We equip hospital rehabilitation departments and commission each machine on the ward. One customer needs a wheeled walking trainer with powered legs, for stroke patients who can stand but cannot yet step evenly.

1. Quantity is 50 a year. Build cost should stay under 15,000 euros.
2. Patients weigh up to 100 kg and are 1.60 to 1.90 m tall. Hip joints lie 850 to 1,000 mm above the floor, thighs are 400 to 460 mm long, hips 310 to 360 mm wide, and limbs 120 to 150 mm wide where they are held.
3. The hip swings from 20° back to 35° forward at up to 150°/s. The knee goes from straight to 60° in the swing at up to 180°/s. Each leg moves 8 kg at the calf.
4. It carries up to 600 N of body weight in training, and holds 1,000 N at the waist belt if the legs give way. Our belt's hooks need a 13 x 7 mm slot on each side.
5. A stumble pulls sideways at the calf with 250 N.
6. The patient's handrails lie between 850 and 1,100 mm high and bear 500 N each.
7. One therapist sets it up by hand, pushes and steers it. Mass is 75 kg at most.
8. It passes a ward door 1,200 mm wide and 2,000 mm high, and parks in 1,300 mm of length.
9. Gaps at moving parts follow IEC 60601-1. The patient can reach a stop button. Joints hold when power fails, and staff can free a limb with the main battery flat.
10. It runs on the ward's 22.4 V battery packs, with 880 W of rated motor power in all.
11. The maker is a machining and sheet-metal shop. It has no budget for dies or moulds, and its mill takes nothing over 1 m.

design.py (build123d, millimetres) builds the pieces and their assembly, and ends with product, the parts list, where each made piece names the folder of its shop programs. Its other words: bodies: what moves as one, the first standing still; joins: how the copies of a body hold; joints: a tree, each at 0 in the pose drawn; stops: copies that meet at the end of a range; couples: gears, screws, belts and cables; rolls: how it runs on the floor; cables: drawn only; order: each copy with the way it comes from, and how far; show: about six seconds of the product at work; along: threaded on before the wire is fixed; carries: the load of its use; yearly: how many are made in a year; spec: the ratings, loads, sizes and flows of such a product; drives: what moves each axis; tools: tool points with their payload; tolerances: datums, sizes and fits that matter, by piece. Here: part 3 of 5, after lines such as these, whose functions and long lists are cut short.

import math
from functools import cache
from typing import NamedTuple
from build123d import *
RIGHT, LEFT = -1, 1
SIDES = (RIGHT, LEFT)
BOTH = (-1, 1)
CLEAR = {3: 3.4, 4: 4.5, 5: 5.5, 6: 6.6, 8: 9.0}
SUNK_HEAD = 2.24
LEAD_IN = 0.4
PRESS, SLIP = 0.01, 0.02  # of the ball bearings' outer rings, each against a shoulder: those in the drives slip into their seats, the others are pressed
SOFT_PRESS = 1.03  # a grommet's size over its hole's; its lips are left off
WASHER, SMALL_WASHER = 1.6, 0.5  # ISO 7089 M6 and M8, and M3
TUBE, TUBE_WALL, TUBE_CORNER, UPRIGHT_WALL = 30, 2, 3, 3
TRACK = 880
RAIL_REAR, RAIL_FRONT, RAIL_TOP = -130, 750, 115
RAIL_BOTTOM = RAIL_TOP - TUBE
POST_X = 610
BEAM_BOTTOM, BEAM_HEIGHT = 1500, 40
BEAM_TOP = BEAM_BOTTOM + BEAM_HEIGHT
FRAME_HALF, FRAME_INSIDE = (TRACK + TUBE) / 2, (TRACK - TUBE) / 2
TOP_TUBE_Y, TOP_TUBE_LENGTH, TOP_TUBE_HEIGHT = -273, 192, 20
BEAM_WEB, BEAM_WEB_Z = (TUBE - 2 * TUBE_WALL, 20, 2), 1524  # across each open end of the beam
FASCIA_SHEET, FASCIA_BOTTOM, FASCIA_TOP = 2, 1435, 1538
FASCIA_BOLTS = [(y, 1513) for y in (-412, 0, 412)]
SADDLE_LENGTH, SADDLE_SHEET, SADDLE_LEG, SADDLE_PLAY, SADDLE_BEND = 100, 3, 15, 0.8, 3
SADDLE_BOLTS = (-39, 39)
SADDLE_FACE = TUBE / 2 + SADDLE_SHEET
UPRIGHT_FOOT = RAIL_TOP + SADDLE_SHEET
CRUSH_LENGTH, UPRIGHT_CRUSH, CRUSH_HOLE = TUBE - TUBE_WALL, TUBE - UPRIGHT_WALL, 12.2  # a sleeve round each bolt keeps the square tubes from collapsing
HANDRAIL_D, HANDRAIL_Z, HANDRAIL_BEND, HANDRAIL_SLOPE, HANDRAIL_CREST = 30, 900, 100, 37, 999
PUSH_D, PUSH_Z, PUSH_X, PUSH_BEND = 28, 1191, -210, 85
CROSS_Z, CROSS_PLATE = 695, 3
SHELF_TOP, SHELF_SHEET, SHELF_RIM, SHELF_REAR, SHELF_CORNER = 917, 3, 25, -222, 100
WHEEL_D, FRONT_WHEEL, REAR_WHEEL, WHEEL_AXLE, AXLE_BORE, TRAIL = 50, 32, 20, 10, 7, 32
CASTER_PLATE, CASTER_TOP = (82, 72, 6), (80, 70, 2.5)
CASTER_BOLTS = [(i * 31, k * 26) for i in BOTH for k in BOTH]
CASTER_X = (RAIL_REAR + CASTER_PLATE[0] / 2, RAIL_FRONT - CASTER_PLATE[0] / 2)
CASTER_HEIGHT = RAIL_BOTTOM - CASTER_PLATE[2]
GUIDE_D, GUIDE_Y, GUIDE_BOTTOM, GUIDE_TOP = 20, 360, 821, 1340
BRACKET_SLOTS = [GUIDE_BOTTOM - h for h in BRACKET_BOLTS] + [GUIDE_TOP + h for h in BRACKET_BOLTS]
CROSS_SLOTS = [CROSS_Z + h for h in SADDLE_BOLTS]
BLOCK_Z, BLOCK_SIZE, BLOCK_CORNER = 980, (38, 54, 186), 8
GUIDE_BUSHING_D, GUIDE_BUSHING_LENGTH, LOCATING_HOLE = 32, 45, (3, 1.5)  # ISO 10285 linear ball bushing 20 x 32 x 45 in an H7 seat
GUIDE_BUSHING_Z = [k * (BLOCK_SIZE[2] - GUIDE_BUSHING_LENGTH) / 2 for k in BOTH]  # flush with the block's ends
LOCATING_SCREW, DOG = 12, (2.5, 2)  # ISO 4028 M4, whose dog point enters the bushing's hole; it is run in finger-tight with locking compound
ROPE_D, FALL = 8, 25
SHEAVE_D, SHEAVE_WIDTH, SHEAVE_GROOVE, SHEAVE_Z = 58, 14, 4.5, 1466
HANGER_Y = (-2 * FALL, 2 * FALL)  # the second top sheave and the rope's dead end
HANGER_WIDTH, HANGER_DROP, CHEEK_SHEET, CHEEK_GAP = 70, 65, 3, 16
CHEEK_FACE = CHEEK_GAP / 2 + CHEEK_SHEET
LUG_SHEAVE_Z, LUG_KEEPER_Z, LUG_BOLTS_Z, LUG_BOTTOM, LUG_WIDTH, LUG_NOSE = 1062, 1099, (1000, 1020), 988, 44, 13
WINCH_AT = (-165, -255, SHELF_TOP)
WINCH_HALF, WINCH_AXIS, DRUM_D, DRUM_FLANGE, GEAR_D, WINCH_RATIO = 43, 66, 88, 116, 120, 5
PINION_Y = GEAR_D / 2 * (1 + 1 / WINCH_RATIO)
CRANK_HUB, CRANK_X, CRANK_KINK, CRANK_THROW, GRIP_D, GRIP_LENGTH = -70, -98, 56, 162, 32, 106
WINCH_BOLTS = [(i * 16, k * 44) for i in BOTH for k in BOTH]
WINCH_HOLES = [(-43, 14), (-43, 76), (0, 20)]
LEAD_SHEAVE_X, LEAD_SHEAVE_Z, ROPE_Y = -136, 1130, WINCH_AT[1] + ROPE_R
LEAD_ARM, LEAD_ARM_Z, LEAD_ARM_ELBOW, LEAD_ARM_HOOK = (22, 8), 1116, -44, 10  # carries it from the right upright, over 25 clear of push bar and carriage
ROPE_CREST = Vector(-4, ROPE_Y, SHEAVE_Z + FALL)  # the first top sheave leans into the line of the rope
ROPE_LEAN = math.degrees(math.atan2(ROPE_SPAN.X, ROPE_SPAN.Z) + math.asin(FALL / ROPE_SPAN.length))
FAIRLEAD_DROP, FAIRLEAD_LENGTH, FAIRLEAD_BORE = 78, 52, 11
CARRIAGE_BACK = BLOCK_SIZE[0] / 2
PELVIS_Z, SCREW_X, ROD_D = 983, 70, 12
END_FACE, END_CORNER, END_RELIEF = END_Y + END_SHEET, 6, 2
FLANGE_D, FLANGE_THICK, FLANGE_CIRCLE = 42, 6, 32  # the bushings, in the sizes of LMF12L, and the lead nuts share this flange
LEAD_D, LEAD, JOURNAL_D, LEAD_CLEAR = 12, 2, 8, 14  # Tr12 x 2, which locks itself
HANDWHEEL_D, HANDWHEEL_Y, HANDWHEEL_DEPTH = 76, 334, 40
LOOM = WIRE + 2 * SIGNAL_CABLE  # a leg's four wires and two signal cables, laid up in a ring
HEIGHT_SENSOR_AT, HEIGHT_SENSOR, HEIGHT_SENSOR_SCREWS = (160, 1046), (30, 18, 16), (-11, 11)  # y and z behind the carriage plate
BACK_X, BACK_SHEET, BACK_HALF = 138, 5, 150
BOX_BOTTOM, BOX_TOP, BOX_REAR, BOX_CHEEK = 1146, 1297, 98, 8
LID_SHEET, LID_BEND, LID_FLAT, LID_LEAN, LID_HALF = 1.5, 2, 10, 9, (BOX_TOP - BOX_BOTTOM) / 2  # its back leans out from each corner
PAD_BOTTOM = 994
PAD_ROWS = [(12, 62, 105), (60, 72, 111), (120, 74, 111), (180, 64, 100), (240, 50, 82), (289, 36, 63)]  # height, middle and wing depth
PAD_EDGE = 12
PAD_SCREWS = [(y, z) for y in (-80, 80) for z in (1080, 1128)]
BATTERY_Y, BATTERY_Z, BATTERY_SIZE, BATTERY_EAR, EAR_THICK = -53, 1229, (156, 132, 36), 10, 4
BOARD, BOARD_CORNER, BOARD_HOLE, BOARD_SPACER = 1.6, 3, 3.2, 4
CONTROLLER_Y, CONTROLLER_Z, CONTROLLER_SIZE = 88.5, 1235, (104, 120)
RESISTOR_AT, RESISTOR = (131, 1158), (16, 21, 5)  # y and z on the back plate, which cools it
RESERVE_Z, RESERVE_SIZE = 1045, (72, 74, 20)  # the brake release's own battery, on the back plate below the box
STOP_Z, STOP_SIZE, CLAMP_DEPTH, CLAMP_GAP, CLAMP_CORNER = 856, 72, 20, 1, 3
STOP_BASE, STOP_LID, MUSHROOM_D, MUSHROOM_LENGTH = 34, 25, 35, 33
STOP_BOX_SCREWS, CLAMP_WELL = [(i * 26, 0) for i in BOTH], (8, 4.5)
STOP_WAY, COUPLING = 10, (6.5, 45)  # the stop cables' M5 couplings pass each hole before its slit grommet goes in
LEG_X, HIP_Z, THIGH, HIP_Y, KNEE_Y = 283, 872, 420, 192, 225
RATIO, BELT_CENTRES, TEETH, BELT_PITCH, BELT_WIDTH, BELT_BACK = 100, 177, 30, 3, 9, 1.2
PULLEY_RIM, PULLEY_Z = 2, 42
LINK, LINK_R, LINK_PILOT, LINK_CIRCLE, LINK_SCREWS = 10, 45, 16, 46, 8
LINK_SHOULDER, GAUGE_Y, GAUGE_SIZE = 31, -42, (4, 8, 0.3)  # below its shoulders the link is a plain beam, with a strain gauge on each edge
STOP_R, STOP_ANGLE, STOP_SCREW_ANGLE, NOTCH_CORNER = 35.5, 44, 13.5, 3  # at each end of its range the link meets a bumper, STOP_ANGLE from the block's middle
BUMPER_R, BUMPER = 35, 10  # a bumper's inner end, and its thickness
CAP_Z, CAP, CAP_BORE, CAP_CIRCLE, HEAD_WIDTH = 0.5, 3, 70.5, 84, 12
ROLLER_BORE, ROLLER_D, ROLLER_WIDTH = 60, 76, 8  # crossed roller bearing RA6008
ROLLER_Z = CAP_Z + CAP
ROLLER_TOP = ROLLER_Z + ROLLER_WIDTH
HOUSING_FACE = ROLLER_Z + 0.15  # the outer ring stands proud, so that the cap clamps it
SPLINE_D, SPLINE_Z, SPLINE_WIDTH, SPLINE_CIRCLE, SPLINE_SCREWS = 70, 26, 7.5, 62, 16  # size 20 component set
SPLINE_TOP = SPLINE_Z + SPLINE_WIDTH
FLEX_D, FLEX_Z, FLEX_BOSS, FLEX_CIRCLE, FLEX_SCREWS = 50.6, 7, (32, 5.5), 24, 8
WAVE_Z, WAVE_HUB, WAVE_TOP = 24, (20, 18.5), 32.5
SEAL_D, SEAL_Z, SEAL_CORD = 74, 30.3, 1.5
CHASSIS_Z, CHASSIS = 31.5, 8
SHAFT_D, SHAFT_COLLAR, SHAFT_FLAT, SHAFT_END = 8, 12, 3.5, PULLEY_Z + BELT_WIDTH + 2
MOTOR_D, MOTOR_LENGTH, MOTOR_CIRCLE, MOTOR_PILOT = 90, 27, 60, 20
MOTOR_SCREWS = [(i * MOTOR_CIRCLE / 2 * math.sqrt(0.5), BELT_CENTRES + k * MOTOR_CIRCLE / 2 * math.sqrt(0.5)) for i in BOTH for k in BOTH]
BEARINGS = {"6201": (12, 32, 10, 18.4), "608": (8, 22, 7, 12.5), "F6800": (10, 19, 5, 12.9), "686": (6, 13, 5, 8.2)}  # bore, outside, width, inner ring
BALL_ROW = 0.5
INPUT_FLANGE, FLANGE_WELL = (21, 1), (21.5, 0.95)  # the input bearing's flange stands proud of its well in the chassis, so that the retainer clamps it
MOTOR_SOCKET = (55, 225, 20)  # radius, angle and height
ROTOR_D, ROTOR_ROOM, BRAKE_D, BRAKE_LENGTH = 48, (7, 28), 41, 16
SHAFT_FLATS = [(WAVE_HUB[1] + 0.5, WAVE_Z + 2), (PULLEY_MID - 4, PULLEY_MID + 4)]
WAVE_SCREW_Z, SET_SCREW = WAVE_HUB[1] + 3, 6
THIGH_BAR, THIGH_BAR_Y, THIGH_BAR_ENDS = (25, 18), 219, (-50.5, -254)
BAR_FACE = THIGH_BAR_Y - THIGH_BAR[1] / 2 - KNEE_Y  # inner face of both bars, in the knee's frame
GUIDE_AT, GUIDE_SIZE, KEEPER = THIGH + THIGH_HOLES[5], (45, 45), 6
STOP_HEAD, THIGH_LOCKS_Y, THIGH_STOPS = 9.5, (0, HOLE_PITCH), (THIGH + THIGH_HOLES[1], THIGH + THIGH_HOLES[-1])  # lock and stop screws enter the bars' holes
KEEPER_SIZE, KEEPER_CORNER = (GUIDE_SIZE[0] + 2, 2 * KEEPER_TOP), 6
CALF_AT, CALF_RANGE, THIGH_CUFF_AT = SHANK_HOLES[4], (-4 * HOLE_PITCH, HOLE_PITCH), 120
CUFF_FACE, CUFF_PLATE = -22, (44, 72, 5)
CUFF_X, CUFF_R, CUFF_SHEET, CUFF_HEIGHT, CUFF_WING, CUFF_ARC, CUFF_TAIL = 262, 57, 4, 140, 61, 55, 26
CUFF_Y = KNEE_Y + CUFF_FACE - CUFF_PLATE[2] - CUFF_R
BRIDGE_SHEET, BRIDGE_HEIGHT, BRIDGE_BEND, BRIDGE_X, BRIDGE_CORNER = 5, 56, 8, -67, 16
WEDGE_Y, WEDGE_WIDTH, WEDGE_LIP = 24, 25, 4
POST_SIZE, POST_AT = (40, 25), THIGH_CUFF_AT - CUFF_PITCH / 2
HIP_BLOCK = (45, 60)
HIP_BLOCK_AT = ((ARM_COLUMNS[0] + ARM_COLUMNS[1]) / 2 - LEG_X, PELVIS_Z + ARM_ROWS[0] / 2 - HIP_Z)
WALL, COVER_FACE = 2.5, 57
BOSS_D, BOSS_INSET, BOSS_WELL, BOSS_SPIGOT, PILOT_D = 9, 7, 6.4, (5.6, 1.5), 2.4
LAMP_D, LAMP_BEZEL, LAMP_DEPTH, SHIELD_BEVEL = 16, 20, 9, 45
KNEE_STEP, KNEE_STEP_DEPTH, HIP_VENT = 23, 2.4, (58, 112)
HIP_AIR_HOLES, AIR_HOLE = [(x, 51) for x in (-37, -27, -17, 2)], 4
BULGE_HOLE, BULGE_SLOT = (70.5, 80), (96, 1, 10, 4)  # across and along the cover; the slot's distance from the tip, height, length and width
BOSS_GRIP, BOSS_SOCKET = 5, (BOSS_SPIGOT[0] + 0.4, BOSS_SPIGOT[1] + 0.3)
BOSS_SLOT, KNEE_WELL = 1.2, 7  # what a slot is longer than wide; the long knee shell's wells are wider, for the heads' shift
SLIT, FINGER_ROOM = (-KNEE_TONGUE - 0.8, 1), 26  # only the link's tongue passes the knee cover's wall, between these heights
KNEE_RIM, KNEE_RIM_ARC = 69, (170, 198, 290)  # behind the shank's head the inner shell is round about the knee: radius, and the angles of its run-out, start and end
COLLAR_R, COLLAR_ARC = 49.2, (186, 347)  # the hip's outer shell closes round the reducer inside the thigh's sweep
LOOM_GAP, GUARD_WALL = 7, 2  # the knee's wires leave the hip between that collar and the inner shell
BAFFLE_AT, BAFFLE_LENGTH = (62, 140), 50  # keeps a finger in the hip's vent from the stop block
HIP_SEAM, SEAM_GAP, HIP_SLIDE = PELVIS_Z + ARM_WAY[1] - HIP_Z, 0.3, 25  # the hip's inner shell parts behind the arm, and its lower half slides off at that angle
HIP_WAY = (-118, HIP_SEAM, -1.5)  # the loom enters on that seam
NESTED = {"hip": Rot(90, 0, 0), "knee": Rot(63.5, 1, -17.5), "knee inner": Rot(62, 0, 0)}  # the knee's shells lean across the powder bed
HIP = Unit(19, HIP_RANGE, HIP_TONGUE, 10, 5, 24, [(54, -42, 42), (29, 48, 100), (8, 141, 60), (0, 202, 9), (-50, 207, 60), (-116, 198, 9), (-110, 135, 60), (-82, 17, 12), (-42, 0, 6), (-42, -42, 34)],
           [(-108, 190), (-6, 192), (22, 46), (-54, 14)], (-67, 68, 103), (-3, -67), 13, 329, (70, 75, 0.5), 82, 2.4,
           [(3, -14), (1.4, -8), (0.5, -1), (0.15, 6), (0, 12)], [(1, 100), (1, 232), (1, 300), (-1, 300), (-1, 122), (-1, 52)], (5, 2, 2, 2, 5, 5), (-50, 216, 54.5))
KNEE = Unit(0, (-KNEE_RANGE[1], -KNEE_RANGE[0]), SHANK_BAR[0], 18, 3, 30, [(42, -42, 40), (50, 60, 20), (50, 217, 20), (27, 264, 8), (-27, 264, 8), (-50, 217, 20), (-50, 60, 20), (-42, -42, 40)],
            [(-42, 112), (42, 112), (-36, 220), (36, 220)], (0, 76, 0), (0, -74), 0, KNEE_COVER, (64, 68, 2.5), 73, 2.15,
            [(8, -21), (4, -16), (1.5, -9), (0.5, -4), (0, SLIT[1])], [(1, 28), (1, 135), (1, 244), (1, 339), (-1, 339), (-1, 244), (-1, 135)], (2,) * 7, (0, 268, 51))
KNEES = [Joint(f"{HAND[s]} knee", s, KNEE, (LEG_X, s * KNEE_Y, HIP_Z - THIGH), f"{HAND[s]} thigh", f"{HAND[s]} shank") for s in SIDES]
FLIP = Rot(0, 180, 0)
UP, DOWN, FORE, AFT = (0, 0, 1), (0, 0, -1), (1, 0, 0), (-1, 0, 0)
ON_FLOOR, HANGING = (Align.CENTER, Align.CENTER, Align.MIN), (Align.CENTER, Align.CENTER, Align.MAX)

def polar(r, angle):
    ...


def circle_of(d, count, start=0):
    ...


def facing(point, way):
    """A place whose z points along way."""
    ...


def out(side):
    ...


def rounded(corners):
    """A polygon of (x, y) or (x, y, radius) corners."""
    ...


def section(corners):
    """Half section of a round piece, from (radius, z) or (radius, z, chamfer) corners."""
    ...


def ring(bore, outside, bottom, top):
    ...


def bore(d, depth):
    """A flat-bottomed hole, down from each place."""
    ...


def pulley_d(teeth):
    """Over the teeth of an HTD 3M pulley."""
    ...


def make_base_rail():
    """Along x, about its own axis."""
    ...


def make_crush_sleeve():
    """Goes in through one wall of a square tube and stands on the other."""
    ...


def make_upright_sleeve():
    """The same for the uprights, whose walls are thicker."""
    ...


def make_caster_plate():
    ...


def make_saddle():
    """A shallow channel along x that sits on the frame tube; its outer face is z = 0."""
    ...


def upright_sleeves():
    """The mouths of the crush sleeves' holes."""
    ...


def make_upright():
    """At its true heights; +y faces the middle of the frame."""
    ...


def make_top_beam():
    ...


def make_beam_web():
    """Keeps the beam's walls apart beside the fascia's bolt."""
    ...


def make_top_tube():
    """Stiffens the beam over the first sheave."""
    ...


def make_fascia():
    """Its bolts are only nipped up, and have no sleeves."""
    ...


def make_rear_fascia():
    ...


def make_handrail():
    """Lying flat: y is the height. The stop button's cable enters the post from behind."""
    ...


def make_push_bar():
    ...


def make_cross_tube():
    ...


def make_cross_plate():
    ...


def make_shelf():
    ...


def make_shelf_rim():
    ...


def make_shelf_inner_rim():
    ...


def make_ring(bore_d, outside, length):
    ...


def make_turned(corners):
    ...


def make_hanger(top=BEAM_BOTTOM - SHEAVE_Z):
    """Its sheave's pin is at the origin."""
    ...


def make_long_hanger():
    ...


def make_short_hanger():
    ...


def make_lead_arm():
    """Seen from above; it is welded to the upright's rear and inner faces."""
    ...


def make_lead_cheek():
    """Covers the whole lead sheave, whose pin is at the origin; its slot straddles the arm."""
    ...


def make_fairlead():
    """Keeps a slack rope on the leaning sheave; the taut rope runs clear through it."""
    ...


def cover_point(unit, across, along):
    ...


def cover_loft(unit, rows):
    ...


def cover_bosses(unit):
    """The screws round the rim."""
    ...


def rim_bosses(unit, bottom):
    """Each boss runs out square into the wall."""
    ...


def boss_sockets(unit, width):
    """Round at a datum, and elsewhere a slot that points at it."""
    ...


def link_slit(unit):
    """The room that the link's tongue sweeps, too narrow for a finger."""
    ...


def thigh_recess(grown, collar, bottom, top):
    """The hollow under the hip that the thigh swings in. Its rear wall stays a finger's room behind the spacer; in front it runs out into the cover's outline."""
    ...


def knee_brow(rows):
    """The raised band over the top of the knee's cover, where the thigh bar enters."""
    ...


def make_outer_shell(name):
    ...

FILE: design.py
def knee_step(lower):
    """Below the thigh cuff the inner face steps back."""
    z = KNEE.inner[0][1] + lower
    corners = [(KNEE_STEP + 12, z - 0.5), (KNEE_STEP, z + KNEE_STEP_DEPTH), (-80, z + KNEE_STEP_DEPTH), (-80, z - 6), (KNEE_STEP + 12, z - 6)]
    return Solid.extrude(Plane.YZ.offset(-80) * rounded(corners), (160, 0, 0))


def knee_rim():
    """Keeps the gap to the shank's head under 8 at every angle."""
    out_at, start, end = KNEE_RIM_ARC
    with BuildPart() as rim:
        with BuildSketch(Plane.XY.offset(BAR_FACE)):
            with BuildLine():
                arc = CenterArc((0, 0), KNEE_RIM, start, end - start)
                Polyline(arc @ 1, (0, 0), polar(KNEE_RIM - 10, out_at), arc @ 0)
            make_face()
        extrude(amount=SLIT[0] - BAR_FACE)
    return rim.part


def hip_bulge(inset):
    """The inner shell swells in front of the reducer."""
    outline = Location(cover_point(HIP, HIP.half[0] - 10, 102), HIP.tilt) * Face.make_rect(30 - 2 * inset, 84 - 2 * inset)
    bottom, top = HIP.inner[0][1] + 1 + inset, HIP.inner[-1][1] - 1 - inset
    return Solid.extrude(Pos(0, 0, bottom) * outline.fillet_2d(9 - inset, outline.vertices()), (0, 0, top - bottom))


def hip_window():
    """Round the hip block, behind the arm; it flares so that both halves of the shell slide off."""
    (x, y), (width, height) = HIP_BLOCK_AT, (size + 1 for size in HIP_BLOCK)
    rear, front, bottom, top = x - width / 2, x + width / 2 + 2, y - height / 2, y + height / 2
    return rounded([(rear, bottom), (front, bottom), (front, top), (rear - height * math.tan(math.radians(HIP_SLIDE)), top)])


@cache
def make_inner_shell(name):
    unit = {"hip": HIP, "knee": KNEE}[name]
    (edge, face), *flank, (_, parting) = unit.inner
    bosses, brow, rim = rim_bosses(unit, face), knee_brow(unit.inner), knee_rim()
    sockets = [(boss_sockets(unit, width), depth) for width, depth in (BOSS_SOCKET, (CLEAR[3], BOSS_GRIP))]
    recess, lining = thigh_recess(0, LINK_SHOULDER, face + WALL + 0.3, parting + 2), thigh_recess(WALL, COLLAR_R + LOOM_GAP, face, parting + 2)
    with BuildPart() as room:
        add(cover_loft(unit, [(edge + WALL - 1, face + WALL), *[(d + WALL, z + 1) for d, z in flank], (WALL, parting + 1)]))
        add(knee_step(WALL) if unit is KNEE else lining, mode=Mode.SUBTRACT)
        add(bosses, mode=Mode.SUBTRACT)
    with BuildPart() as shell:
        add(cover_loft(unit, unit.inner))
        if unit is KNEE:
            add([brow, rim])
            add(knee_step(0), mode=Mode.SUBTRACT)
        else:
            add(hip_bulge(0))
        add(room.part, mode=Mode.SUBTRACT)
        for outlines, depth in sockets:
            with BuildSketch(Plane.XY.offset(parting)):
                add(outlines)
            extrude(amount=-depth, mode=Mode.SUBTRACT)
        with Locations(*[(*p, parting - BOSS_GRIP) for p in cover_bosses(unit)]):
            bore(KNEE_WELL if unit is KNEE else BOSS_WELL, 30)
        if unit is HIP:
            add(recess, mode=Mode.SUBTRACT)
            with BuildSketch(Plane.XY.offset(face)):
                add(hip_window())
            extrude(amount=2 * WALL, both=True, mode=Mode.SUBTRACT)
            # A three-cornered vent in the front wall with a baffle behind it, and the loom's way in the rear wall
            with BuildSketch(Plane.YZ.offset(20)):
                add(rounded([(HIP_VENT[0], face + 4, 1), (HIP_VENT[0], parting - 3, 1), (HIP_VENT[1], face + 4, 1)]))
            extrude(amount=40, mode=Mode.SUBTRACT)
            with Locations(Location((*cover_point(unit, *BAFFLE_AT), face + 1), unit.tilt)):
                Box(GUARD_WALL, BAFFLE_LENGTH, parting - face - 2, align=ON_FLOOR)
            with Locations(facing(HIP_WAY, AFT)):
                Cylinder(LOOM / 2 + 0.8, 30, mode=Mode.SUBTRACT)
            # Air holes under the arm, and a hole and a slot in the bulge
            with Locations(*[(*p, face + 2 * WALL) for p in [*HIP_AIR_HOLES, cover_point(unit, *BULGE_HOLE)]]):
                bore(AIR_HOLE, 3 * WALL)
            with BuildSketch(Plane((*cover_point(unit, unit.half[0], BULGE_SLOT[0]), BULGE_SLOT[1]), x_dir=UP, z_dir=polar(1, unit.tilt))):
                SlotOverall(*BULGE_SLOT[2:], rotation=90)
            extrude(amount=3 * WALL, mode=Mode.SUBTRACT)
        else:
            add(link_slit(unit), mode=Mode.SUBTRACT)
            with Locations((0, unit.tip[1] + unit.length, face + WALL + 0.2)):
                Box(THIGH_BAR[0] + 2, 30, parting - face, align=ON_FLOOR, mode=Mode.SUBTRACT)
            with Locations((0, POST_AT, face)):
                Box(POST_SIZE[0] + 1, POST_SIZE[1] + 1, 4 * WALL, mode=Mode.SUBTRACT)
            # The keeper lies flush in this window, where a key reaches its screws
            with BuildSketch(Plane.XY.offset(face)):
                with Locations((0, GUIDE_AT)):
                    RectangleRounded(KEEPER_SIZE[0] + 1, KEEPER_SIZE[1] + 1, KEEPER_CORNER + 0.5)
            extrude(amount=2 * WALL, both=True, mode=Mode.SUBTRACT)
    return shell.part


def hip_half(keep):
    """The hip's inner shell above or below its seam."""
    shell = make_inner_shell("hip")
    with BuildPart() as half:
        add(shell)
        split(bisect_by=Plane((0, HIP_SEAM + (SEAM_GAP if keep is Keep.TOP else -SEAM_GAP) / 2, 0), z_dir=(0, 1, 0)), keep=keep)
    return half.part


def make_cover(shell, name, side):
    """A cover shell of one side, lying as it is printed."""
    shape = shell if side == RIGHT else shell.mirror(Plane.YZ)
    with BuildPart() as cover:
        add(NESTED[name] * shape)
    return cover.part


def make_right_hip_cover():
    return make_cover(make_outer_shell("hip"), "hip", RIGHT)


def make_left_hip_cover():
    return make_cover(make_outer_shell("hip"), "hip", LEFT)


def make_right_hip_inner_cover():
    return make_cover(hip_half(Keep.BOTTOM), "hip", RIGHT)


def make_left_hip_inner_cover():
    return make_cover(hip_half(Keep.BOTTOM), "hip", LEFT)


def make_right_hip_motor_cover():
    return make_cover(hip_half(Keep.TOP), "hip", RIGHT)


def make_left_hip_motor_cover():
    return make_cover(hip_half(Keep.TOP), "hip", LEFT)


def make_right_knee_cover():
    return make_cover(make_outer_shell("knee"), "knee", RIGHT)


def make_left_knee_cover():
    return make_cover(make_outer_shell("knee"), "knee", LEFT)


def make_right_knee_inner_cover():
    return make_cover(make_inner_shell("knee"), "knee inner", RIGHT)


def make_left_knee_inner_cover():
    return make_cover(make_inner_shell("knee"), "knee inner", LEFT)


# ================================================================ Bought parts, to their catalogue sizes

SCREWS = {
    "Frame bolt": ("ISO4762", 6, 45), "Caster bolt": ("ISO4762", 6, 18), "Hex bolt": ("ISO4017", 6, 40), "Cross bolt": ("ISO4017", 6, 45), "Fascia bolt": ("ISO7380", 6, 45),
    "Winch screw": ("ISO4762", 8, 16), "Guide rod screw": ("ISO4762", 8, 20), "Clamp screw": ("ISO4762", 4, 25), "Stop box screw": ("ISO4762", 4, 25),
    "Block screw": ("ISO10642", 5, 20), "Lug bolt": ("ISO4762", 6, 40), "Rope keeper bolt": ("ISO4762", 6, 35), "Pad bracket screw": ("ISO4762", 6, 20),
    "Back plate screw": ("ISO10642", 6, 16), "End plate screw": ("ISO4762", 6, 12), "Width rod screw": ("ISO4762", 6, 16), "Flange screw": ("ISO4762", 4, 10),
    "Bearing flange screw": ("ISO10642", 4, 14), "Handwheel screw": ("ISO4026", 4, 6), "Leg screw": ("ISO7380", 6, 20), "Anchor screw": ("ISO7380", 6, 14),
    "Cheek screw": ("ISO10642", 3, 10), "Lid screw": ("ISO7380", 3, 6), "Pad screw": ("ISO7380", 6, 16), "Battery screw": ("ISO7380", 4, 8), "Board screw": ("ISO7380", 3, 10),
    "Comb screw": ("ISO4762", 3, 30), "Cap screw": ("ISO10642", 3, 10), "Stop block screw": ("ISO10642", 3, 20), "Flexspline screw": ("ISO4762", 5, 12), "Spline screw": ("ISO4762", 3, 20),
    "Link screw": ("ISO10642", 6, 18), "Motor screw": ("ISO4762", 4, 12), "Set screw": ("ISO4026", 4, SET_SCREW), "Post screw": ("TAPPING", 2.9, 16), "Rim screw": ("TAPPING", 2.9, 13),
    "Hip block screw": ("ISO10642", 6, 20), "Chassis screw": ("ISO10642", 4, 16), "Hip lap screw": ("ISO10642", 6, 45), "Knee lap screw": ("ISO10642", 6, 16),
    "Keeper screw": ("ISO10642", 4, 12), "Bar stop screw": ("ISO7380", 5, 8), "Thigh lock screw": ("ISO10642", 5, 20), "Calf lock screw": ("ISO10642", 5, 25),
    "Cuff screw": ("ISO10642", 4, 16), "Shell screw": ("ISO10642", 4, 8), "Tail screw": ("ISO10642", 4, 10), "Cuff width screw": ("ISO7380", 8, 16),
    "Sensor screw": ("ISO4762", 3, 25), "Resistor screw": ("ISO7380", 3, 14), "Retainer screw": ("ISO7380", 3, 6), "Guard bolt": ("ISO4762", 6, 30), "Reserve screw": ("ISO7380", 4, 8),
}


@cache
def make_screw(name):
    standard, d, length = SCREWS[name]
    r = d / 2
    shank = [(0, -length), (r - 0.1 * d, -length), (r, 0.1 * d - length)]
    if standard == "ISO4762":
        head = {3: 5.5, 4: 7, 5: 8.5, 6: 10, 8: 13}[d] / 2
        outline, key, top, deep = [(r, 0), (head, 0), (head, d, 0.1 * d), (0, d)], {3: 2.5, 4: 3, 5: 4, 6: 5, 8: 6}[d], d, 0.55 * d
    elif standard == "ISO7380":
        head, top = {3: 5.7, 4: 7.6, 5: 9.5, 6: 10.5, 8: 14}[d] / 2, 0.55 * d
        outline, key, deep = [(r, 0), (head, 0), (head, 0.15 * top), (0.9 * head, 0.4 * top), (0.4 * head, top), (0, top)], {3: 2, 4: 2.5, 5: 3, 6: 4, 8: 5}[d], 0.35 * d
    elif standard == "ISO10642":
        head = SUNK_HEAD * r
        outline, key, top, deep = [(r, r - head), (head, 0), (0, 0)], {3: 2, 4: 2.5, 5: 3, 6: 4}[d], 0, 0.4 * d
    elif standard == "ISO4026":
        outline, key, top, deep = [(r, 0), (0, 0)], r, 0, 0.5 * d
    elif standard == "TAPPING":
        shank = [(0, -length), (0.3, -length), (r, 0.8 * d - length)]
        outline, key, top, deep = [(r, 0), (2.75, 0), (2.75, 1.4), (1.8, 2.4), (0, 2.4)], 0, 2.4, 1.3
    else:
        outline, key = [(r, 0), (0, 0)], 0
    with BuildPart() as screw:
        revolve(section(shank + outline), Axis.Z)
        if key:
            with BuildSketch(Plane.XY.offset(top)):
                RegularPolygon(key / 2, 6, major_radius=False)
            extrude(amount=-deep, mode=Mode.SUBTRACT)
        elif standard == "TAPPING":
            with Locations((0, 0, top), Location((0, 0, top), (0, 0, 90))):
                Box(3, 0.7, deep, align=HANGING, mode=Mode.SUBTRACT)
        else:
            with BuildSketch():
                RegularPolygon(5, 6, major_radius=False)
            extrude(amount=4)
    return screw.part


def make_nut(d, flats, height):
    r = flats / 2
    with BuildPart() as nut:
        with BuildSketch():
            RegularPolygon(r, 6, major_radius=False)
        extrude(amount=height)
        revolve(section([(d / 2, 0), (r, 0), (1.16 * r, 0.7), (1.16 * r, height - 0.7), (r, height), (d / 2, height)]), Axis.Z, mode=Mode.INTERSECT)
    return nut.part


def make_lock_nut():
    """ISO 7040 M6."""
    body = make_nut(6, 10, 5.2)
    with BuildPart() as nut:
        add(body)
        revolve(section([(3, 5.2), (4.7, 5.2), (4.7, 6.3), (4, 7), (3, 7)]), Axis.Z)
    return nut.part


def make_pin(d, length):
    return make_turned([(0, 0), (d / 2, 0, LEAD_IN), (d / 2, length, LEAD_IN), (0, length)])


def make_clip(groove, size):
    """DIN 6799."""
    with BuildPart() as clip:
        with BuildSketch():
            Circle(size[0] / 2)
            Circle(groove[0] / 2, mode=Mode.SUBTRACT)
            Rectangle(size[0], 0.85 * groove[0], align=(Align.MIN, Align.CENTER), mode=Mode.SUBTRACT)
        extrude(amount=size[1])
    return clip.part


def ball_row(radius, width, play=0):
    """The balls and their track, which hold the rings together, as a plain ridge in a groove."""
    low, high = width / 3 + play, 2 * width / 3 - play
    return [(radius + play, low), (radius - BALL_ROW + play, low), (radius - BALL_ROW + play, high), (radius + play, high)]


def make_inner_ring(number):
    bore_d, _, width, inner = BEARINGS[number]
    return make_turned([(bore_d / 2, 0, 0.2), (inner / 2, 0), *ball_row(inner / 2, width), (inner / 2, width), (bore_d / 2, width, 0.2)])


def make_outer_ring(number):
    _, outside, width, inner = BEARINGS[number]
    return make_turned([(inner / 2 + 0.05, 0.3), (outside / 2 - 2, 0.3), (outside / 2 - 2, 0), (outside / 2, 0, 0.3), (outside / 2, width, 0.3),
                        (outside / 2 - 2, width), (outside / 2 - 2, width - 0.3), (inner / 2 + 0.05, width - 0.3), *reversed(ball_row(inner / 2, width, 0.05))])


def make_flanged_ring():
    """The input bearing's outer ring."""
    plain, (_, outside, width, _) = make_outer_ring("F6800"), BEARINGS["F6800"]
    with BuildPart() as flanged:
        add(plain)
        revolve(ring(outside - 2, INPUT_FLANGE[0], width - INPUT_FLANGE[1], width), Axis.Z)
    return flanged.part


def caster_top():
    with BuildPart() as top:
        with BuildSketch(Plane.XY.offset(CASTER_HEIGHT)):
            RectangleRounded(*CASTER_TOP[:2], 5)
            with Locations(*CASTER_BOLTS):
                Circle(CLEAR[6] / 2, mode=Mode.SUBTRACT)
        extrude(amount=-CASTER_TOP[2])
    return top.part


def make_rigid_fork():
    r, top, half = WHEEL_D / 2, CASTER_HEIGHT - CASTER_TOP[2], FRONT_WHEEL / 2 + 1
    plate = caster_top()
    with BuildPart() as fork:
        add(plate)
        with BuildSketch(Plane.XZ.offset(half), Plane.XZ.offset(-half - 2.5)):
            add(rounded([(-17, top), (-14, r - 14, 13.5), (14, r - 14, 13.5), (17, top)]))
        extrude(amount=2.5)
        with Locations((0, 0, r)):
            Cylinder(WHEEL_AXLE / 2, 2 * half + 7, rotation=(90, 0, 0))
            Cylinder(AXLE_BORE / 2, 2 * half + 7, rotation=(90, 0, 0), mode=Mode.SUBTRACT)
    return fork.part


def make_swivel_plate():
    plate = caster_top()
    with BuildPart() as swivel:
        add(plate)
        with Locations((0, 0, CASTER_HEIGHT - CASTER_TOP[2])):
            Cylinder(25, 8, align=HANGING)
    return swivel.part


def make_swivel_fork():
    """With the brake's pedal; the wheel trails toward -x."""
    r, top, half = WHEEL_D / 2, CASTER_HEIGHT - CASTER_TOP[2] - 8, REAR_WHEEL / 2 + 1
    with BuildPart() as fork:
        with Locations((0, 0, top)):
            Cylinder(25, 9, align=HANGING)
        with BuildSketch(Plane.XZ.offset(half), Plane.XZ.offset(-half - 2.5)):
            add(rounded([(22, top - 5), (-TRAIL + 2, r - 12, 6), (-TRAIL - 12, r - 4, 6), (-TRAIL - 8, top - 5)]))
        extrude(amount=2.5)
        with BuildSketch(Plane.XZ):
            add(rounded([(-15, top - 3), (-58, top - 3), (-66, top - 5), (-86, top - 3), (-86, top - 6), (-66, top - 9), (-64, top - 18), (-58, top - 18), (-54, top - 13), (-15, top - 13)]))
        extrude(amount=half + 2.5, both=True)
        with Locations((-TRAIL, 0, r)):
            Cylinder(WHEEL_AXLE / 2, 2 * half + 9, rotation=(90, 0, 0))
    return fork.part


def make_wheel(width):
    r, half = WHEEL_D / 2, width / 2
    with BuildPart() as wheel:
        revolve(section([(WHEEL_AXLE / 2 + 0.05, -half - 0.8), (9, -half - 0.8), (11, 2 - half), (r - 7, 2 - half), (r - 6, -half), (r, -half), (r, half), (r - 6, half),
                         (r - 7, half - 2), (11, half - 2), (9, half + 0.8), (WHEEL_AXLE / 2 + 0.05, half + 0.8)]), Axis.Z)
        fillet(wheel.edges().filter_by(GeomType.CIRCLE).group_by(SortBy.RADIUS)[-1], 3)
    return wheel.part


def make_winch_frame():
    with BuildPart() as frame:
        with Locations((0, 20, 0)):
            Box(2 * WINCH_HALF, 150, 4, align=ON_FLOOR)
        with BuildSketch(Plane.YZ.offset(-WINCH_HALF)):
            add(rounded([(-55, 0), (95, 0), (95, 92, 22), (-55, 92, 22)]))
        extrude(amount=3)
        with BuildSketch(Plane.YZ.offset(WINCH_HALF)):
            add(rounded([(-55, 0), (95, 0), (95, 60, 22), (30, 98, 22), (-55, 98, 16)]))
        extrude(amount=-3)
        with Locations(*[facing((0, y, z), FORE) for y, z in WINCH_HOLES]):
            Hole(2.5)
        with Locations(facing((0, 0, WINCH_AXIS), FORE)):
            Cylinder(6, 2 * WINCH_HALF + 6)
        with Locations(facing((-WINCH_HALF, PINION_Y, WINCH_AXIS), AFT)):
            Cylinder(19, 22, align=ON_FLOOR)  # the load brake
            Hole(6.05, 25)
        with Locations(*WINCH_BOLTS):
            Cylinder(7.5, 17, align=ON_FLOOR)
            Hole(8 / 2, 17)
    return frame.part


def make_winch_drum():
    """Along z; the rear flange is its gear wheel."""
    inside = WINCH_HALF - 3.5
    return make_turned([(6.05, -inside), (12, -inside), (12, -37), (GEAR_D / 2, -37, 0.5), (GEAR_D / 2, -31, 0.5), (DRUM_D / 2, -31), (DRUM_D / 2, 23),
                        (DRUM_FLANGE / 2, 23, 0.5), (DRUM_FLANGE / 2, 26, 0.5), (12, 26), (12, inside), (6.05, inside)])


def make_winch_crank():
    """About the pinion's axis, x; the arm points up."""
    with BuildPart() as crank:
        with Locations(facing((-30, 0, 0), AFT)):
            Cylinder(PINION_Y - GEAR_D / 2 - 0.2, 9, align=ON_FLOOR)
            Cylinder(6, -CRANK_HUB - 24, align=ON_FLOOR)
        with Locations(facing((CRANK_HUB + 4, 0, 0), AFT)):
            Cylinder(14, 12, align=ON_FLOOR)
        with BuildSketch(Plane.XZ):
            add(rounded([(CRANK_HUB, 0), (CRANK_HUB, 18, 8), (CRANK_X + 3, CRANK_KINK, 4), (CRANK_X + 3, CRANK_THROW + 13), (CRANK_X - 3, CRANK_THROW + 13),
                         (CRANK_X - 3, CRANK_KINK - 2, 10), (CRANK_HUB - 6, 16, 2), (CRANK_HUB - 6, 0)]))
        extrude(amount=13, both=True)
        with Locations(facing((CRANK_X, 0, CRANK_THROW), AFT)):
            Cylinder(5, GRIP_LENGTH, align=ON_FLOOR)
    return crank.part


def make_crank_grip():
    return make_turned([(5, 0), (GRIP_D / 2, 0, 2), (GRIP_D / 2, GRIP_LENGTH, 3), (0, GRIP_LENGTH), (0, GRIP_LENGTH - 5), (5, GRIP_LENGTH - 5)])


def make_guide_bushing():
    """About its middle; the locating hole faces +y."""
    inner, outer, half = GUIDE_D / 2 + 0.02, (GUIDE_BUSHING_D - SLIP) / 2, GUIDE_BUSHING_LENGTH / 2
    with BuildPart() as bushing:
        revolve(section([(inner, -half, LEAD_IN), (outer, -half, LEAD_IN), (outer, half, LEAD_IN), (inner, half, LEAD_IN)]), Axis.Z)
        with Locations(facing((0, GUIDE_BUSHING_D / 2, 0), out(1))):
            bore(*LOCATING_HOLE)
    return bushing.part


def make_locating_screw():
    """Its dog point stands on z = 0."""
    with BuildPart() as screw:
        revolve(section([(0, 0), (DOG[0] / 2, 0), (DOG[0] / 2, DOG[1]), (4 / 2, DOG[1], LEAD_IN), (4 / 2, LOCATING_SCREW), (0, LOCATING_SCREW)]), Axis.Z)
        with BuildSketch(Plane.XY.offset(LOCATING_SCREW)):
            RegularPolygon(1, 6, major_radius=False)
        extrude(amount=-2.5, mode=Mode.SUBTRACT)
    return screw.part


def make_flanged(bore_d, d, length):
    """A bushing or lead nut; its flange bears on z = 0."""
    with BuildPart() as piece:
        revolve(section([(bore_d / 2, FLANGE_THICK - length), (d / 2 - 0.01, FLANGE_THICK - length, LEAD_IN), (d / 2 - 0.01, 0), (FLANGE_D / 2, 0), (FLANGE_D / 2, FLANGE_THICK, LEAD_IN), (bore_d / 2, FLANGE_THICK)]), Axis.Z)
        with Locations(*[(*p, FLANGE_THICK) for p in circle_of(FLANGE_CIRCLE, 4, 45)]):
            CounterBoreHole(CLEAR[4] / 2, 3.75, 4.1)
    return piece.part


HANDWHEEL_HUB = HANDWHEEL_Y - HANDWHEEL_DEPTH
HANDWHEEL_SCREW_Y = HANDWHEEL_HUB + 7


def make_lead_screw():
    """Along z, which points to the handwheel."""
    far, near, r = -END_FACE - BEARINGS["608"][2], HANDWHEEL_HUB + 22, JOURNAL_D / 2
    with BuildPart() as screw:
        revolve(section([(0, far), (r, far, LEAD_IN), (r, -END_FACE), (LEAD_D / 2, -END_FACE), (LEAD_D / 2, END_FACE), (r, END_FACE), (r, near, LEAD_IN), (0, near)]), Axis.Z)
        with Locations((r + 0.5, 0, HANDWHEEL_SCREW_Y)):
            Box(2, JOURNAL_D, 10, mode=Mode.SUBTRACT)
    return screw.part


def make_handwheel():
    """A dished disc with its handle folded in; z from the hub's end."""
    r, deep = HANDWHEEL_D / 2, HANDWHEEL_DEPTH
    with BuildPart() as wheel:
        revolve(section([(JOURNAL_D / 2, 0), (12, 0, 1), (12, 15), (r - 6, deep - 16), (r, deep - 14), (r, deep), (r - 12, deep), (r - 15, deep - 10), (12, deep - 13), (0, deep - 13), (0, 23), (JOURNAL_D / 2, 23)]), Axis.Z)
        fillet(wheel.edges().filter_by(GeomType.CIRCLE).group_by(SortBy.RADIUS)[-1], 4)
        with Locations(Location((*polar(12, 60), deep - 6), (0, 0, 60)) * Rot(0, 90, 0)):
            Cylinder(6, 32)
        with Locations(facing((12, 0, HANDWHEEL_SCREW_Y - HANDWHEEL_HUB), FORE)):
            bore(4, 10)
    return wheel.part


def make_pad():
    """An upholstered lumbar pad: hollow between its wings, fullest low down, with rounded edges. Its back is x = 0."""
    rounding = [polar(PAD_EDGE, angle) for angle in (0, 25, 50, 75)]
    edges = [[(height + way * rise, middle, wing, PAD_EDGE - reach) for reach, rise in rounding] for way, (height, middle, wing) in zip(BOTH, (PAD_ROWS[0], PAD_ROWS[-1]))]
    with BuildPart() as pad:
        for rows in ([(*row, 0) for row in PAD_ROWS], *edges):
            for height, middle, wing, inset in rows:
                half, middle, wing = BACK_HALF - inset, middle - inset, wing - inset
                front = [(0, half), (wing * 0.6, half), (wing - 6, half - 2), (wing, half - 14), ((wing + 2 * middle) / 3, half * 0.55), (middle, 0)]
                with BuildSketch(Plane.XY.offset(height)):
                    with BuildLine():
                        curve = Spline(front + [(x, -y) for x, y in front[-2::-1]], tangents=(FORE, AFT))
                        Line(curve @ 1, curve @ 0)
                    make_face()
            loft()
        with Locations(*[facing((0, y, z - PAD_BOTTOM), AFT) for y, z in PAD_SCREWS]):
            bore(6, 14)
    return pad.part


def make_battery(size, ears, holes):
    """ears: their width."""
    with BuildPart() as battery:
        Box(*size, align=ON_FLOOR)
        fillet(battery.edges().filter_by(Axis.X).group_by(Axis.Z)[-1], 8)
        Box(size[0] + 2 * BATTERY_EAR, ears, EAR_THICK, align=ON_FLOOR)
        with Locations(*holes):
            Hole(CLEAR[4] / 2)
    return battery.part


def make_cable_sleeve(hole, bore_d, length):
    """From z = 0 down."""
    r = hole * SOFT_PRESS / 2
    return make_turned([(bore_d / 2, 0, LEAD_IN), (r, 0), (r, -length, LEAD_IN), (bore_d / 2, -length, LEAD_IN)])


def make_rocker_switch():
    with BuildPart() as switch:
        Box(21, 15, 2, align=ON_FLOOR)
        Box(19, 12.7, 11, align=HANGING)
        Box(7.8, 4.8, 17.1, align=HANGING)
        with BuildSketch(Plane.XZ):
            add(rounded([(-8.3, 2), (8.3, 2), (8.3, 5.1), (-8.3, 3)]))
        extrude(amount=5, both=True)
    return switch.part


def make_jack():
    return make_turned([(0, -13), (3.25, -13), (3.25, -8), (4, -8), (4, 0), (5, 0), (5, 2), (2.8, 2), (2.8, -7), (0, -7)])


def make_start_button():
    """Its bezel bears on z = 0."""
    return make_turned([(0, -18), (6, -18), (6, 0), (8.5, 0), (8.5, 3, 1), (5, 3), (5, 5, 1), (0, 5)])


def make_antenna():
    return make_turned([(0, -9), (3.15, -9), (3.15, 0), (4.5, 0), (4, 28, 1.5), (0, 28)])


def make_power_case(size):
    """The braking resistor or its cut-out."""
    with BuildPart() as case:
        Box(*size, align=ON_FLOOR)
        Hole(CLEAR[3] / 2)
    return case.part


def make_height_sensor():
    """It looks along y, up to the top beam."""
    with BuildPart() as sensor:
        Box(*HEIGHT_SENSOR, align=ON_FLOOR)
        with Locations(*[(x, 0) for x in HEIGHT_SENSOR_SCREWS]):
            Hole(CLEAR[3] / 2)
        with Locations(facing((0, HEIGHT_SENSOR[1] / 2, HEIGHT_SENSOR[2] - 4), out(1))):
            bore(6, 1)
    return sensor.part


def make_stop_base():
    with BuildPart() as base:
        with BuildSketch():
            RectangleRounded(STOP_SIZE, STOP_SIZE, 4)
        extrude(amount=STOP_BASE)
        with Locations((0, 0, STOP_BASE)):
            Box(42, 42, STOP_BASE - 3, align=HANGING, mode=Mode.SUBTRACT)
        Hole(STOP_WAY / 2)
        with Locations(*[facing((x, y, 0), DOWN) for x, y in STOP_BOX_SCREWS]):
            bore(4, 13)
    return base.part


def make_stop_lid():
    with BuildPart() as lid:
        with BuildSketch():
            RectangleRounded(STOP_SIZE, STOP_SIZE, 4)
        extrude(amount=STOP_LID)
        fillet(lid.edges().group_by(Axis.Z)[-1], 2)
        with Locations((0, 0, STOP_LID)):
            Hole(22.3 / 2)  # IEC 60947-5-1 panel hole
            with GridLocations(STOP_SIZE - 14, STOP_SIZE - 14, 2, 2):
                bore(7, 5)
        # Its four captive screws
        with Locations((0, 0, STOP_LID - 1.5)), GridLocations(STOP_SIZE - 14, STOP_SIZE - 14, 2, 2):
            Cylinder(3, 3.5, align=HANGING)
            with Locations(Rot(0, 0, 0), Rot(0, 0, 90)):
                Box(3.6, 0.8, 1.5, align=HANGING, mode=Mode.SUBTRACT)
    return lid.part


def make_mushroom():
    """With its contact block; z = 0 is the lid's face."""
    r, top = MUSHROOM_D / 2, MUSHROOM_LENGTH
    return make_turned([(0, -42), (11, -42), (11, 0), (15, 0), (15, 10, 1), (11.5, 10), (11.5, top - 15), (r, top - 12), (r, top - 3), (r - 5, top - 1), (0, top)])


def make_roller_ring(outer):
    pitch = (ROLLER_BORE + ROLLER_D) / 2 - 1
    return make_turned([(r, z, 0.3) for r, z in ((a / 2, b) for a, b in
                       ([(pitch + 0.1, ROLLER_Z), (ROLLER_D, ROLLER_Z), (ROLLER_D, ROLLER_TOP), (pitch + 0.1, ROLLER_TOP)] if outer else
                        [(ROLLER_BORE, ROLLER_Z), (pitch, ROLLER_Z), (pitch, ROLLER_TOP), (ROLLER_BORE, ROLLER_TOP)]))])


def make_encoder_ring():
    """Between the link and the crossed roller bearing's inner ring."""
    return make_ring(ROLLER_BORE + 0.04, 65, ROLLER_Z)


def make_read_head():
    with BuildPart() as head:
        with Locations((0, 39.5, ROLLER_Z)):
            Box(HEAD_WIDTH, 13, CAP - 0.2, align=HANGING)
        with Locations((0, 42.3, HOUSING_FACE)):
            Box(HEAD_WIDTH, 7.4, 1, align=HANGING)  # its foot
    return head.part

def make_flexspline():
    r, boss = FLEX_D / 2, FLEX_Z + FLEX_BOSS[1]
    with BuildPart() as cup:
        revolve(section([(8, FLEX_Z), (FLEX_BOSS[0] / 2 - 0.01, FLEX_Z), (FLEX_BOSS[0] / 2 - 0.01, boss - 0.6), (r, boss - 0.6, 0.3), (r, SPLINE_TOP - 0.5), (r - 0.6, SPLINE_TOP - 0.5), (r - 0.6, boss), (8, boss)]), Axis.Z)
        with Locations(*circle_of(FLEX_CIRCLE, FLEX_SCREWS)):
            Hole(CLEAR[5] / 2)
    return cup.part


def make_circular_spline():
    with BuildPart() as spline:
        revolve(section([(FLEX_D / 2 + 0.1, SPLINE_Z), (SPLINE_D / 2 - 0.01, SPLINE_Z, 0.3), (SPLINE_D / 2 - 0.01, SPLINE_TOP, 0.3), (FLEX_D / 2 + 0.1, SPLINE_TOP)]), Axis.Z)
        with Locations(*circle_of(SPLINE_CIRCLE, SPLINE_SCREWS)):
            Hole(CLEAR[3] / 2)
    return spline.part


def make_wave_generator():
    r, (hub, bottom) = FLEX_D / 2 - 0.7, WAVE_HUB
    with BuildPart() as wave:
        revolve(section([(SHAFT_D / 2, bottom), (hub / 2, bottom, LEAD_IN), (hub / 2, WAVE_Z + 2), (r - 6, WAVE_Z + 2), (r - 6, WAVE_Z), (r, WAVE_Z, LEAD_IN), (r, WAVE_TOP), (SHAFT_D / 2, WAVE_TOP)]), Axis.Z)
        with Locations(facing((hub / 2, 0, WAVE_SCREW_Z), FORE)):
            bore(4, hub / 2)
    return wave.part


def make_o_ring():
    with BuildPart() as seal:
        Torus((SPLINE_D + SEAL_CORD) / 2, SEAL_CORD / 2)
    return seal.part


def make_stator():
    """The closed case, with its pilot, encoder and socket."""
    (radius, angle, top), (floor, roof), back, room = MOTOR_SOCKET, ROTOR_ROOM, CHASSIS_Z - MOTOR_LENGTH, ROTOR_D / 2 + 0.5
    with BuildPart() as stator:
        revolve(section([(0, back), (MOTOR_D / 2, back, 1.5), (MOTOR_D / 2, CHASSIS_Z), (MOTOR_PILOT / 2, CHASSIS_Z), (MOTOR_PILOT / 2, CHASSIS_Z + 3), (4.05, CHASSIS_Z + 3),
                         (4.05, roof), (room, roof), (room, floor), (0, floor)]), Axis.Z)
        with Locations(Location((*polar(radius - 8, angle), CHASSIS_Z), (0, 0, angle))):
            Box(16, 16, 4, align=HANGING)
        with Locations((*polar(radius, angle), CHASSIS_Z)):
            Cylinder(8.5, CHASSIS_Z - top, align=HANGING)
        with Locations(*[(x, y - BELT_CENTRES, CHASSIS_Z) for x, y in MOTOR_SCREWS]):
            bore(4, 6)
    return stator.part


def make_brake():
    """Inside the rotor's cup."""
    return make_ring(SHAFT_D + 0.1, BRAKE_D, BRAKE_LENGTH)


def make_rotor():
    (floor, roof), r, rim = ROTOR_ROOM, SHAFT_D / 2 - 0.01, ROTOR_D / 2
    hub = floor + BRAKE_LENGTH
    with BuildPart() as rotor:
        revolve(section([(0, floor + 1), (r, floor + 1), (r, hub), (6, hub), (6, hub + 2), (rim - 3, hub + 2), (rim - 3, floor + 3), (rim, floor + 3), (rim, roof - 1), (6, roof - 1), (6, roof),
                         (r, roof), (r, SHAFT_END, LEAD_IN), (0, SHAFT_END)]), Axis.Z)
        with Locations((SHAFT_FLAT + 1, 0, SHAFT_FLATS[1][0])):
            Box(2, SHAFT_D, 20, align=ON_FLOOR, mode=Mode.SUBTRACT)
    return rotor.part


def make_pulley(teeth):
    """HTD 3M, about its middle."""
    r = pulley_d(teeth) / 2
    with BuildPart() as pulley:
        with BuildSketch():
            Circle(r)
            with PolarLocations(r - 0.3, teeth):
                Circle(0.95, mode=Mode.SUBTRACT)
        extrude(amount=BELT_WIDTH / 2, both=True)
        with Locations(*[(0, 0, s * (BELT_WIDTH + 1) / 2) for s in BOTH]):
            Cylinder(r + PULLEY_RIM, 1)
        Hole(SHAFT_D / 2)
        with Locations(facing((r, 0, 0), FORE)):
            bore(4, r)
    return pulley.part


def make_belt(unit):
    large, small = pulley_d(TEETH) / 2, pulley_d(unit.teeth) / 2
    lean = math.degrees(math.asin((large - small) / BELT_CENTRES))
    with BuildPart() as belt:
        for grown, mode in ((BELT_BACK, Mode.ADD), (0, Mode.SUBTRACT)):
            with BuildSketch():
                with BuildLine():
                    arcs = CenterArc((0, 0), large + grown, 180 - lean, 180 + 2 * lean), CenterArc((0, BELT_CENTRES), small + grown, lean, 180 - 2 * lean)
                    Line(arcs[0] @ 1, arcs[1] @ 0)
                    Line(arcs[1] @ 1, arcs[0] @ 0)
                make_face()
            extrude(amount=BELT_WIDTH / 2 - 0.2, both=True, mode=mode)
    return belt.part


def make_gauge():
    with BuildPart() as gauge:
        Box(*GAUGE_SIZE, align=ON_FLOOR)
    return gauge.part


def make_bumper(unit):
    with BuildPart() as bumper:
        Box(LINK, unit.bumper, BUMPER, align=HANGING)
    return bumper.part


def make_lamp():
    """Held down while the release switch is on, it frees its joint's brake, so that a limb can be moved by hand; otherwise it is only a lamp. Its bezel bears on z = 0."""
    r = LAMP_BEZEL / 2
    return make_turned([(0, -LAMP_DEPTH), (LAMP_D / 2, -LAMP_DEPTH), (LAMP_D / 2, 0), (r, 0), (r, 1.4, 0.5), (r - 3, 1.4), (r - 3, 0.8), (r - 3.5, 1.6), (0, 2)])


# ================================================================ Places

FRONT, SIDE = Plane.YZ.location, Plane.XZ.location  # a flat piece standing across, or along, the walking direction
ALONG_X = Rot(0, 90, 0)
CASTERS = [Pos(x, s * TRACK / 2, 0) for x in CASTER_X for s in SIDES]  # the rear pair first
LEANING = Location(ROPE_CREST, (0, ROPE_LEAN, 0)) * Pos(0, FALL, -FALL)  # the first top sheave's middle; z runs up the rope
LEADING = Pos(LEAD_SHEAVE_X, ROPE_Y, LEAD_SHEAVE_Z) * SIDE
SHEAVES = [place * ALONG_X for place in (LEANING, Pos(0, HANGER_Y[0], SHEAVE_Z), Pos(0, 0, LUG_SHEAVE_Z))] + [LEADING]
PINS = SHEAVES + [Pos(0, HANGER_Y[1], SHEAVE_Z) * ALONG_X]
BLOCKS = [Pos(0, s * GUIDE_Y, BLOCK_Z) * Rot(90 + 90 * s, 0, 0) for s in SIDES]
GUIDE_BUSHINGS = [block * Pos(0, 0, z) for block in BLOCKS for z in GUIDE_BUSHING_Z]
WINCH = Pos(*WINCH_AT)
PINION = WINCH * Pos(0, PINION_Y, WINCH_AXIS)
BUTTONS = [Plane((POST_X, s * TRACK / 2, STOP_Z), x_dir=out(RIGHT), z_dir=AFT).location for s in SIDES]  # the stop buttons face the patient
BACK = Plane((BACK_X, 0, 0), x_dir=(0, -1, 0), z_dir=AFT).location  # the back plate's rear face; x runs to the right
CONTROLLER = BACK * Pos(-CONTROLLER_Y, CONTROLLER_Z, BOARD_SPACER)
BATTERY = BACK * Pos(-BATTERY_Y, BATTERY_Z)
BRAKING_RESISTOR = BACK * Pos(-RESISTOR_AT[0], RESISTOR_AT[1])
THERMAL_CUT_OUT = BRAKING_RESISTOR * Pos(0, 0, RESISTOR[2])
RESERVE = BACK * Pos(0, RESERVE_Z)
SENSOR = Plane((CARRIAGE_BACK, *HEIGHT_SENSOR_AT), x_dir=out(RIGHT), z_dir=AFT).location
RAIL_COUPLINGS = [facing((2 * TUBE, s * TRACK / 2, HANDRAIL_Z), FORE) for s in SIDES]  # in the handrails' mouths
TUBE_COUPLINGS = [facing((0, s * (TRACK / 2 - 2 * TUBE), CROSS_Z), out(-s)) for s in SIDES]  # in the cross tube's mouths; the right one is the series coupling
STOP_WAYS = ([facing((TUBE / 2 + SADDLE_SHEET / 2, s * TRACK / 2, HANDRAIL_Z), FORE) for s in SIDES]
             + [facing((0, s * (FRAME_INSIDE - CROSS_PLATE / 2), CROSS_Z), out(-s)) for s in SIDES] + [button * Pos(0, 0, HANDRAIL_D / 2) for button in BUTTONS])
CUFFS = [Pos(CUFF_X, j.side * CUFF_Y, j.origin[2] + y) for y in (THIGH_CUFF_AT, CALF_AT) for j in KNEES]  # the thighs' first
CUFF_SIDES = SIDES + SIDES
THIGH_LOCKS = [j.at(0, GUIDE_AT + y, BAR_FACE - KEEPER) * FLIP for j in KNEES for y in THIGH_LOCKS_Y]
CALF_LOCKS = [j.at(0, CALF_AT, CUFF_FACE - CUFF_PLATE[2] - CUFF_SHEET) * FLIP for j in KNEES]
WIDTH_LOCKS = [cuff * facing((BRIDGE_X - BRIDGE_SHEET - WASHER, WEDGE_Y, 0), AFT) for cuff in CUFFS]


def saddle_place(point, along, onto):
    return Plane(point, x_dir=along, z_dir=onto).location


def sideways(side, y, z=0):
    """On the lead screw's axis, or z above it: z outward, x forward."""
    return Plane((SCREW_X, side * y, PELVIS_Z + z), x_dir=FORE, z_dir=out(side)).location


def bracket_place(side, z, way):
    return Plane((0, side * FRAME_INSIDE, z), x_dir=out(-side), z_dir=way).location


def cuff_plate_place(cuff, hand):
    return cuff * Plane((LEG_X - CUFF_X, hand * CUFF_R, 0), x_dir=(-hand, 0, 0), z_dir=out(hand)).location


def motor_place(joint):
    """Turned so that its socket lies to the rear."""
    return joint.drive(0, BELT_CENTRES) * Rot(0, 0, 90 if joint.side == LEFT else 0)


def bumper_place(joint, end):
    """The middle of the face that the link meets, with z pointing away from the stop block."""
    return joint.drive() * Rot(0, 0, end * STOP_ANGLE) * Pos(0, BUMPER_R + joint.unit.bumper / 2, CAP_Z - LINK / 2) * Rot(0, -90 * end, 0)


def under_box(x, y):
    return Plane((x, y, BOX_BOTTOM - LID_SHEET), x_dir=out(1), z_dir=DOWN).location


def screws(name, places):
    return [place * make_screw(name) for place in places]


def each(piece, places):
    return [place * piece for place in places]


SADDLES = ([saddle_place((x, s * TRACK / 2, UPRIGHT_FOOT), FORE, DOWN) for x in (0, POST_X) for s in SIDES]
           + [saddle_place((SADDLE_FACE, s * TRACK / 2, HANDRAIL_Z), UP, AFT) for s in SIDES]
           + [saddle_place((-SADDLE_FACE, s * TRACK / 2, z), UP, FORE) for z in (HANDRAIL_Z, PUSH_Z) for s in SIDES])
UPRIGHTS = [Pos(0, s * TRACK / 2, 0) * Rot(0, 0, 90 + 90 * s) for s in SIDES]
FOOT_BOLTS = [(x + dx, s * TRACK / 2) for x in (0, POST_X) for s in SIDES for dx in SADDLE_BOLTS]
BAR_BOLTS = [(x, s * TRACK / 2, z + dz) for x, z in ((SADDLE_FACE, HANDRAIL_Z), (TUBE / 2, PUSH_Z)) for s in SIDES for dz in SADDLE_BOLTS]
RAIL_MOUTHS = [Pos(x, y, RAIL_TOP) for x, y in FOOT_BOLTS]
UPRIGHT_MOUTHS = [upright * mouth for upright in UPRIGHTS for mouth in upright_sleeves()]
CROSS_BOLTS, HEX_BOLTS = ([facing((0, s * (FRAME_HALF + WASHER), z), out(s)) for s in SIDES for z in heights] for heights in (CROSS_SLOTS, BRACKET_SLOTS))

if __name__ == "__main__":
    nut, bearing_width = make_lock_nut(), BEARINGS["6201"][2]
    board_spacer, pulley = make_ring(3.2, 6, BOARD_SPACER), make_pulley(TEETH)
    assembly = Compound(children=[
        # Frame
        *each(make_base_rail(), [Pos(0, s * TRACK / 2, RAIL_TOP - TUBE / 2) for s in SIDES]),  # Base rail
        *each(make_caster_plate(), [c * Pos(0, 0, CASTER_HEIGHT) for c in CASTERS]),  # Caster plate
        *each(make_swivel_plate(), CASTERS[:2]),  # Swivel plate
        *each(make_swivel_fork(), CASTERS[:2]),  # Swivel fork
        *each(make_wheel(REAR_WHEEL), [c * Pos(-TRAIL, 0, WHEEL_D / 2) * SIDE for c in CASTERS[:2]]),  # Rear wheel
        *each(make_rigid_fork(), CASTERS[2:]),  # Rigid fork
        *each(make_wheel(FRONT_WHEEL), [c * Pos(0, 0, WHEEL_D / 2) * SIDE for c in CASTERS[2:]]),  # Front wheel
        *screws("Caster bolt", [c * Pos(x, y, RAIL_BOTTOM) for c in CASTERS for x, y in CASTER_BOLTS]),  # Caster bolt
        *each(nut, [c * Pos(x, y, CASTER_HEIGHT - CASTER_TOP[2]) * FLIP for c in CASTERS for x, y in CASTER_BOLTS]),  # Caster nut
        *each(make_saddle(), SADDLES),  # Saddle
        *each(make_upright(), UPRIGHTS),  # Upright
        *each(make_crush_sleeve(), [mouth * Pos(0, 0, -CRUSH_LENGTH) for mouth in RAIL_MOUTHS]),  # Crush sleeve
        *each(make_upright_sleeve(), [mouth * Pos(0, 0, -UPRIGHT_CRUSH) for mouth in UPRIGHT_MOUTHS]),  # Upright sleeve
        Pos(0, 0, BEAM_BOTTOM + BEAM_HEIGHT / 2) * make_top_beam(),  # Top beam-1
        *each(make_beam_web(), [Pos(0, s * (FRAME_HALF - BEAM_WEB[1] / 2), BEAM_WEB_Z) for s in SIDES]),  # Beam web
        Pos(0, TOP_TUBE_Y, BEAM_TOP + TOP_TUBE_HEIGHT / 2) * make_top_tube(),  # Top tube-1
        *each(make_hanger(), [Pos(x, y, SHEAVE_Z) * FRONT for y in HANGER_Y for x in (-CHEEK_FACE, CHEEK_GAP / 2)]),  # Hanger
        LEANING * Pos(CHEEK_GAP / 2, 0, 0) * FRONT * make_long_hanger(),  # Long hanger-1
        LEANING * Pos(-CHEEK_FACE, 0, 0) * FRONT * make_short_hanger(),  # Short hanger-1
        LEANING * Pos(0, -FALL, -FAIRLEAD_DROP) * make_fairlead(),  # Fairlead-1
        Pos(TUBE / 2, 0, 0) * FRONT * make_fascia(),  # Fascia-1
        Pos(-TUBE / 2 - FASCIA_SHEET, 0, 0) * FRONT * make_rear_fascia(),  # Rear fascia-1
        *screws("Fascia bolt", [facing((TUBE / 2 + FASCIA_SHEET, y, z), FORE) for y, z in FASCIA_BOLTS]),  # Fascia bolt
        *each(nut, [facing((-TUBE / 2 - FASCIA_SHEET, y, z), AFT) for y, z in FASCIA_BOLTS]),  # Fascia nut
        *each(make_handrail(), [Pos(0, s * TRACK / 2, 0) * SIDE for s in SIDES]),  # Handrail
        Pos(0, 0, PUSH_Z) * make_push_bar(),  # Push bar-1
        Pos(0, 0, LEAD_ARM_Z) * make_lead_arm(),  # Lead arm-1
        *each(make_lead_cheek(), [LEADING * Pos(0, 0, z) for z in (-CHEEK_FACE, CHEEK_GAP / 2)]),  # Lead cheek
        Pos(0, 0, CROSS_Z) * make_cross_tube(),  # Cross tube-1
        *each(make_cross_plate(), [Plane((0, s * FRAME_INSIDE, CROSS_Z), x_dir=FORE, z_dir=out(-s)).location for s in SIDES]),  # Cross plate
        Pos(0, 0, SHELF_TOP - SHELF_SHEET) * make_shelf(),  # Shelf-1
        Pos(0, 0, SHELF_TOP - SHELF_SHEET - SHELF_RIM / 2) * make_shelf_rim(),  # Shelf rim-1
        Pos(0, 0, SHELF_TOP - SHELF_SHEET - SHELF_RIM / 2) * make_shelf_inner_rim(),  # Shelf inner rim-1
        *screws("Frame bolt", [Pos(x, y, UPRIGHT_FOOT) for x, y in FOOT_BOLTS] + [facing(p, FORE) for p in BAR_BOLTS]),  # Frame bolt
        *each(nut, [facing((x, y, RAIL_BOTTOM), DOWN) for x, y in FOOT_BOLTS] + [facing((-SADDLE_FACE, y, z), AFT) for _, y, z in BAR_BOLTS]),  # Frame nut
        *screws("Cross bolt", CROSS_BOLTS),  # Cross bolt
        *screws("Hex bolt", HEX_BOLTS),  # Hex bolt
        *each(make_ring(6.4, 12, WASHER), [bolt * Pos(0, 0, -WASHER) for bolt in CROSS_BOLTS + HEX_BOLTS]),  # Washer
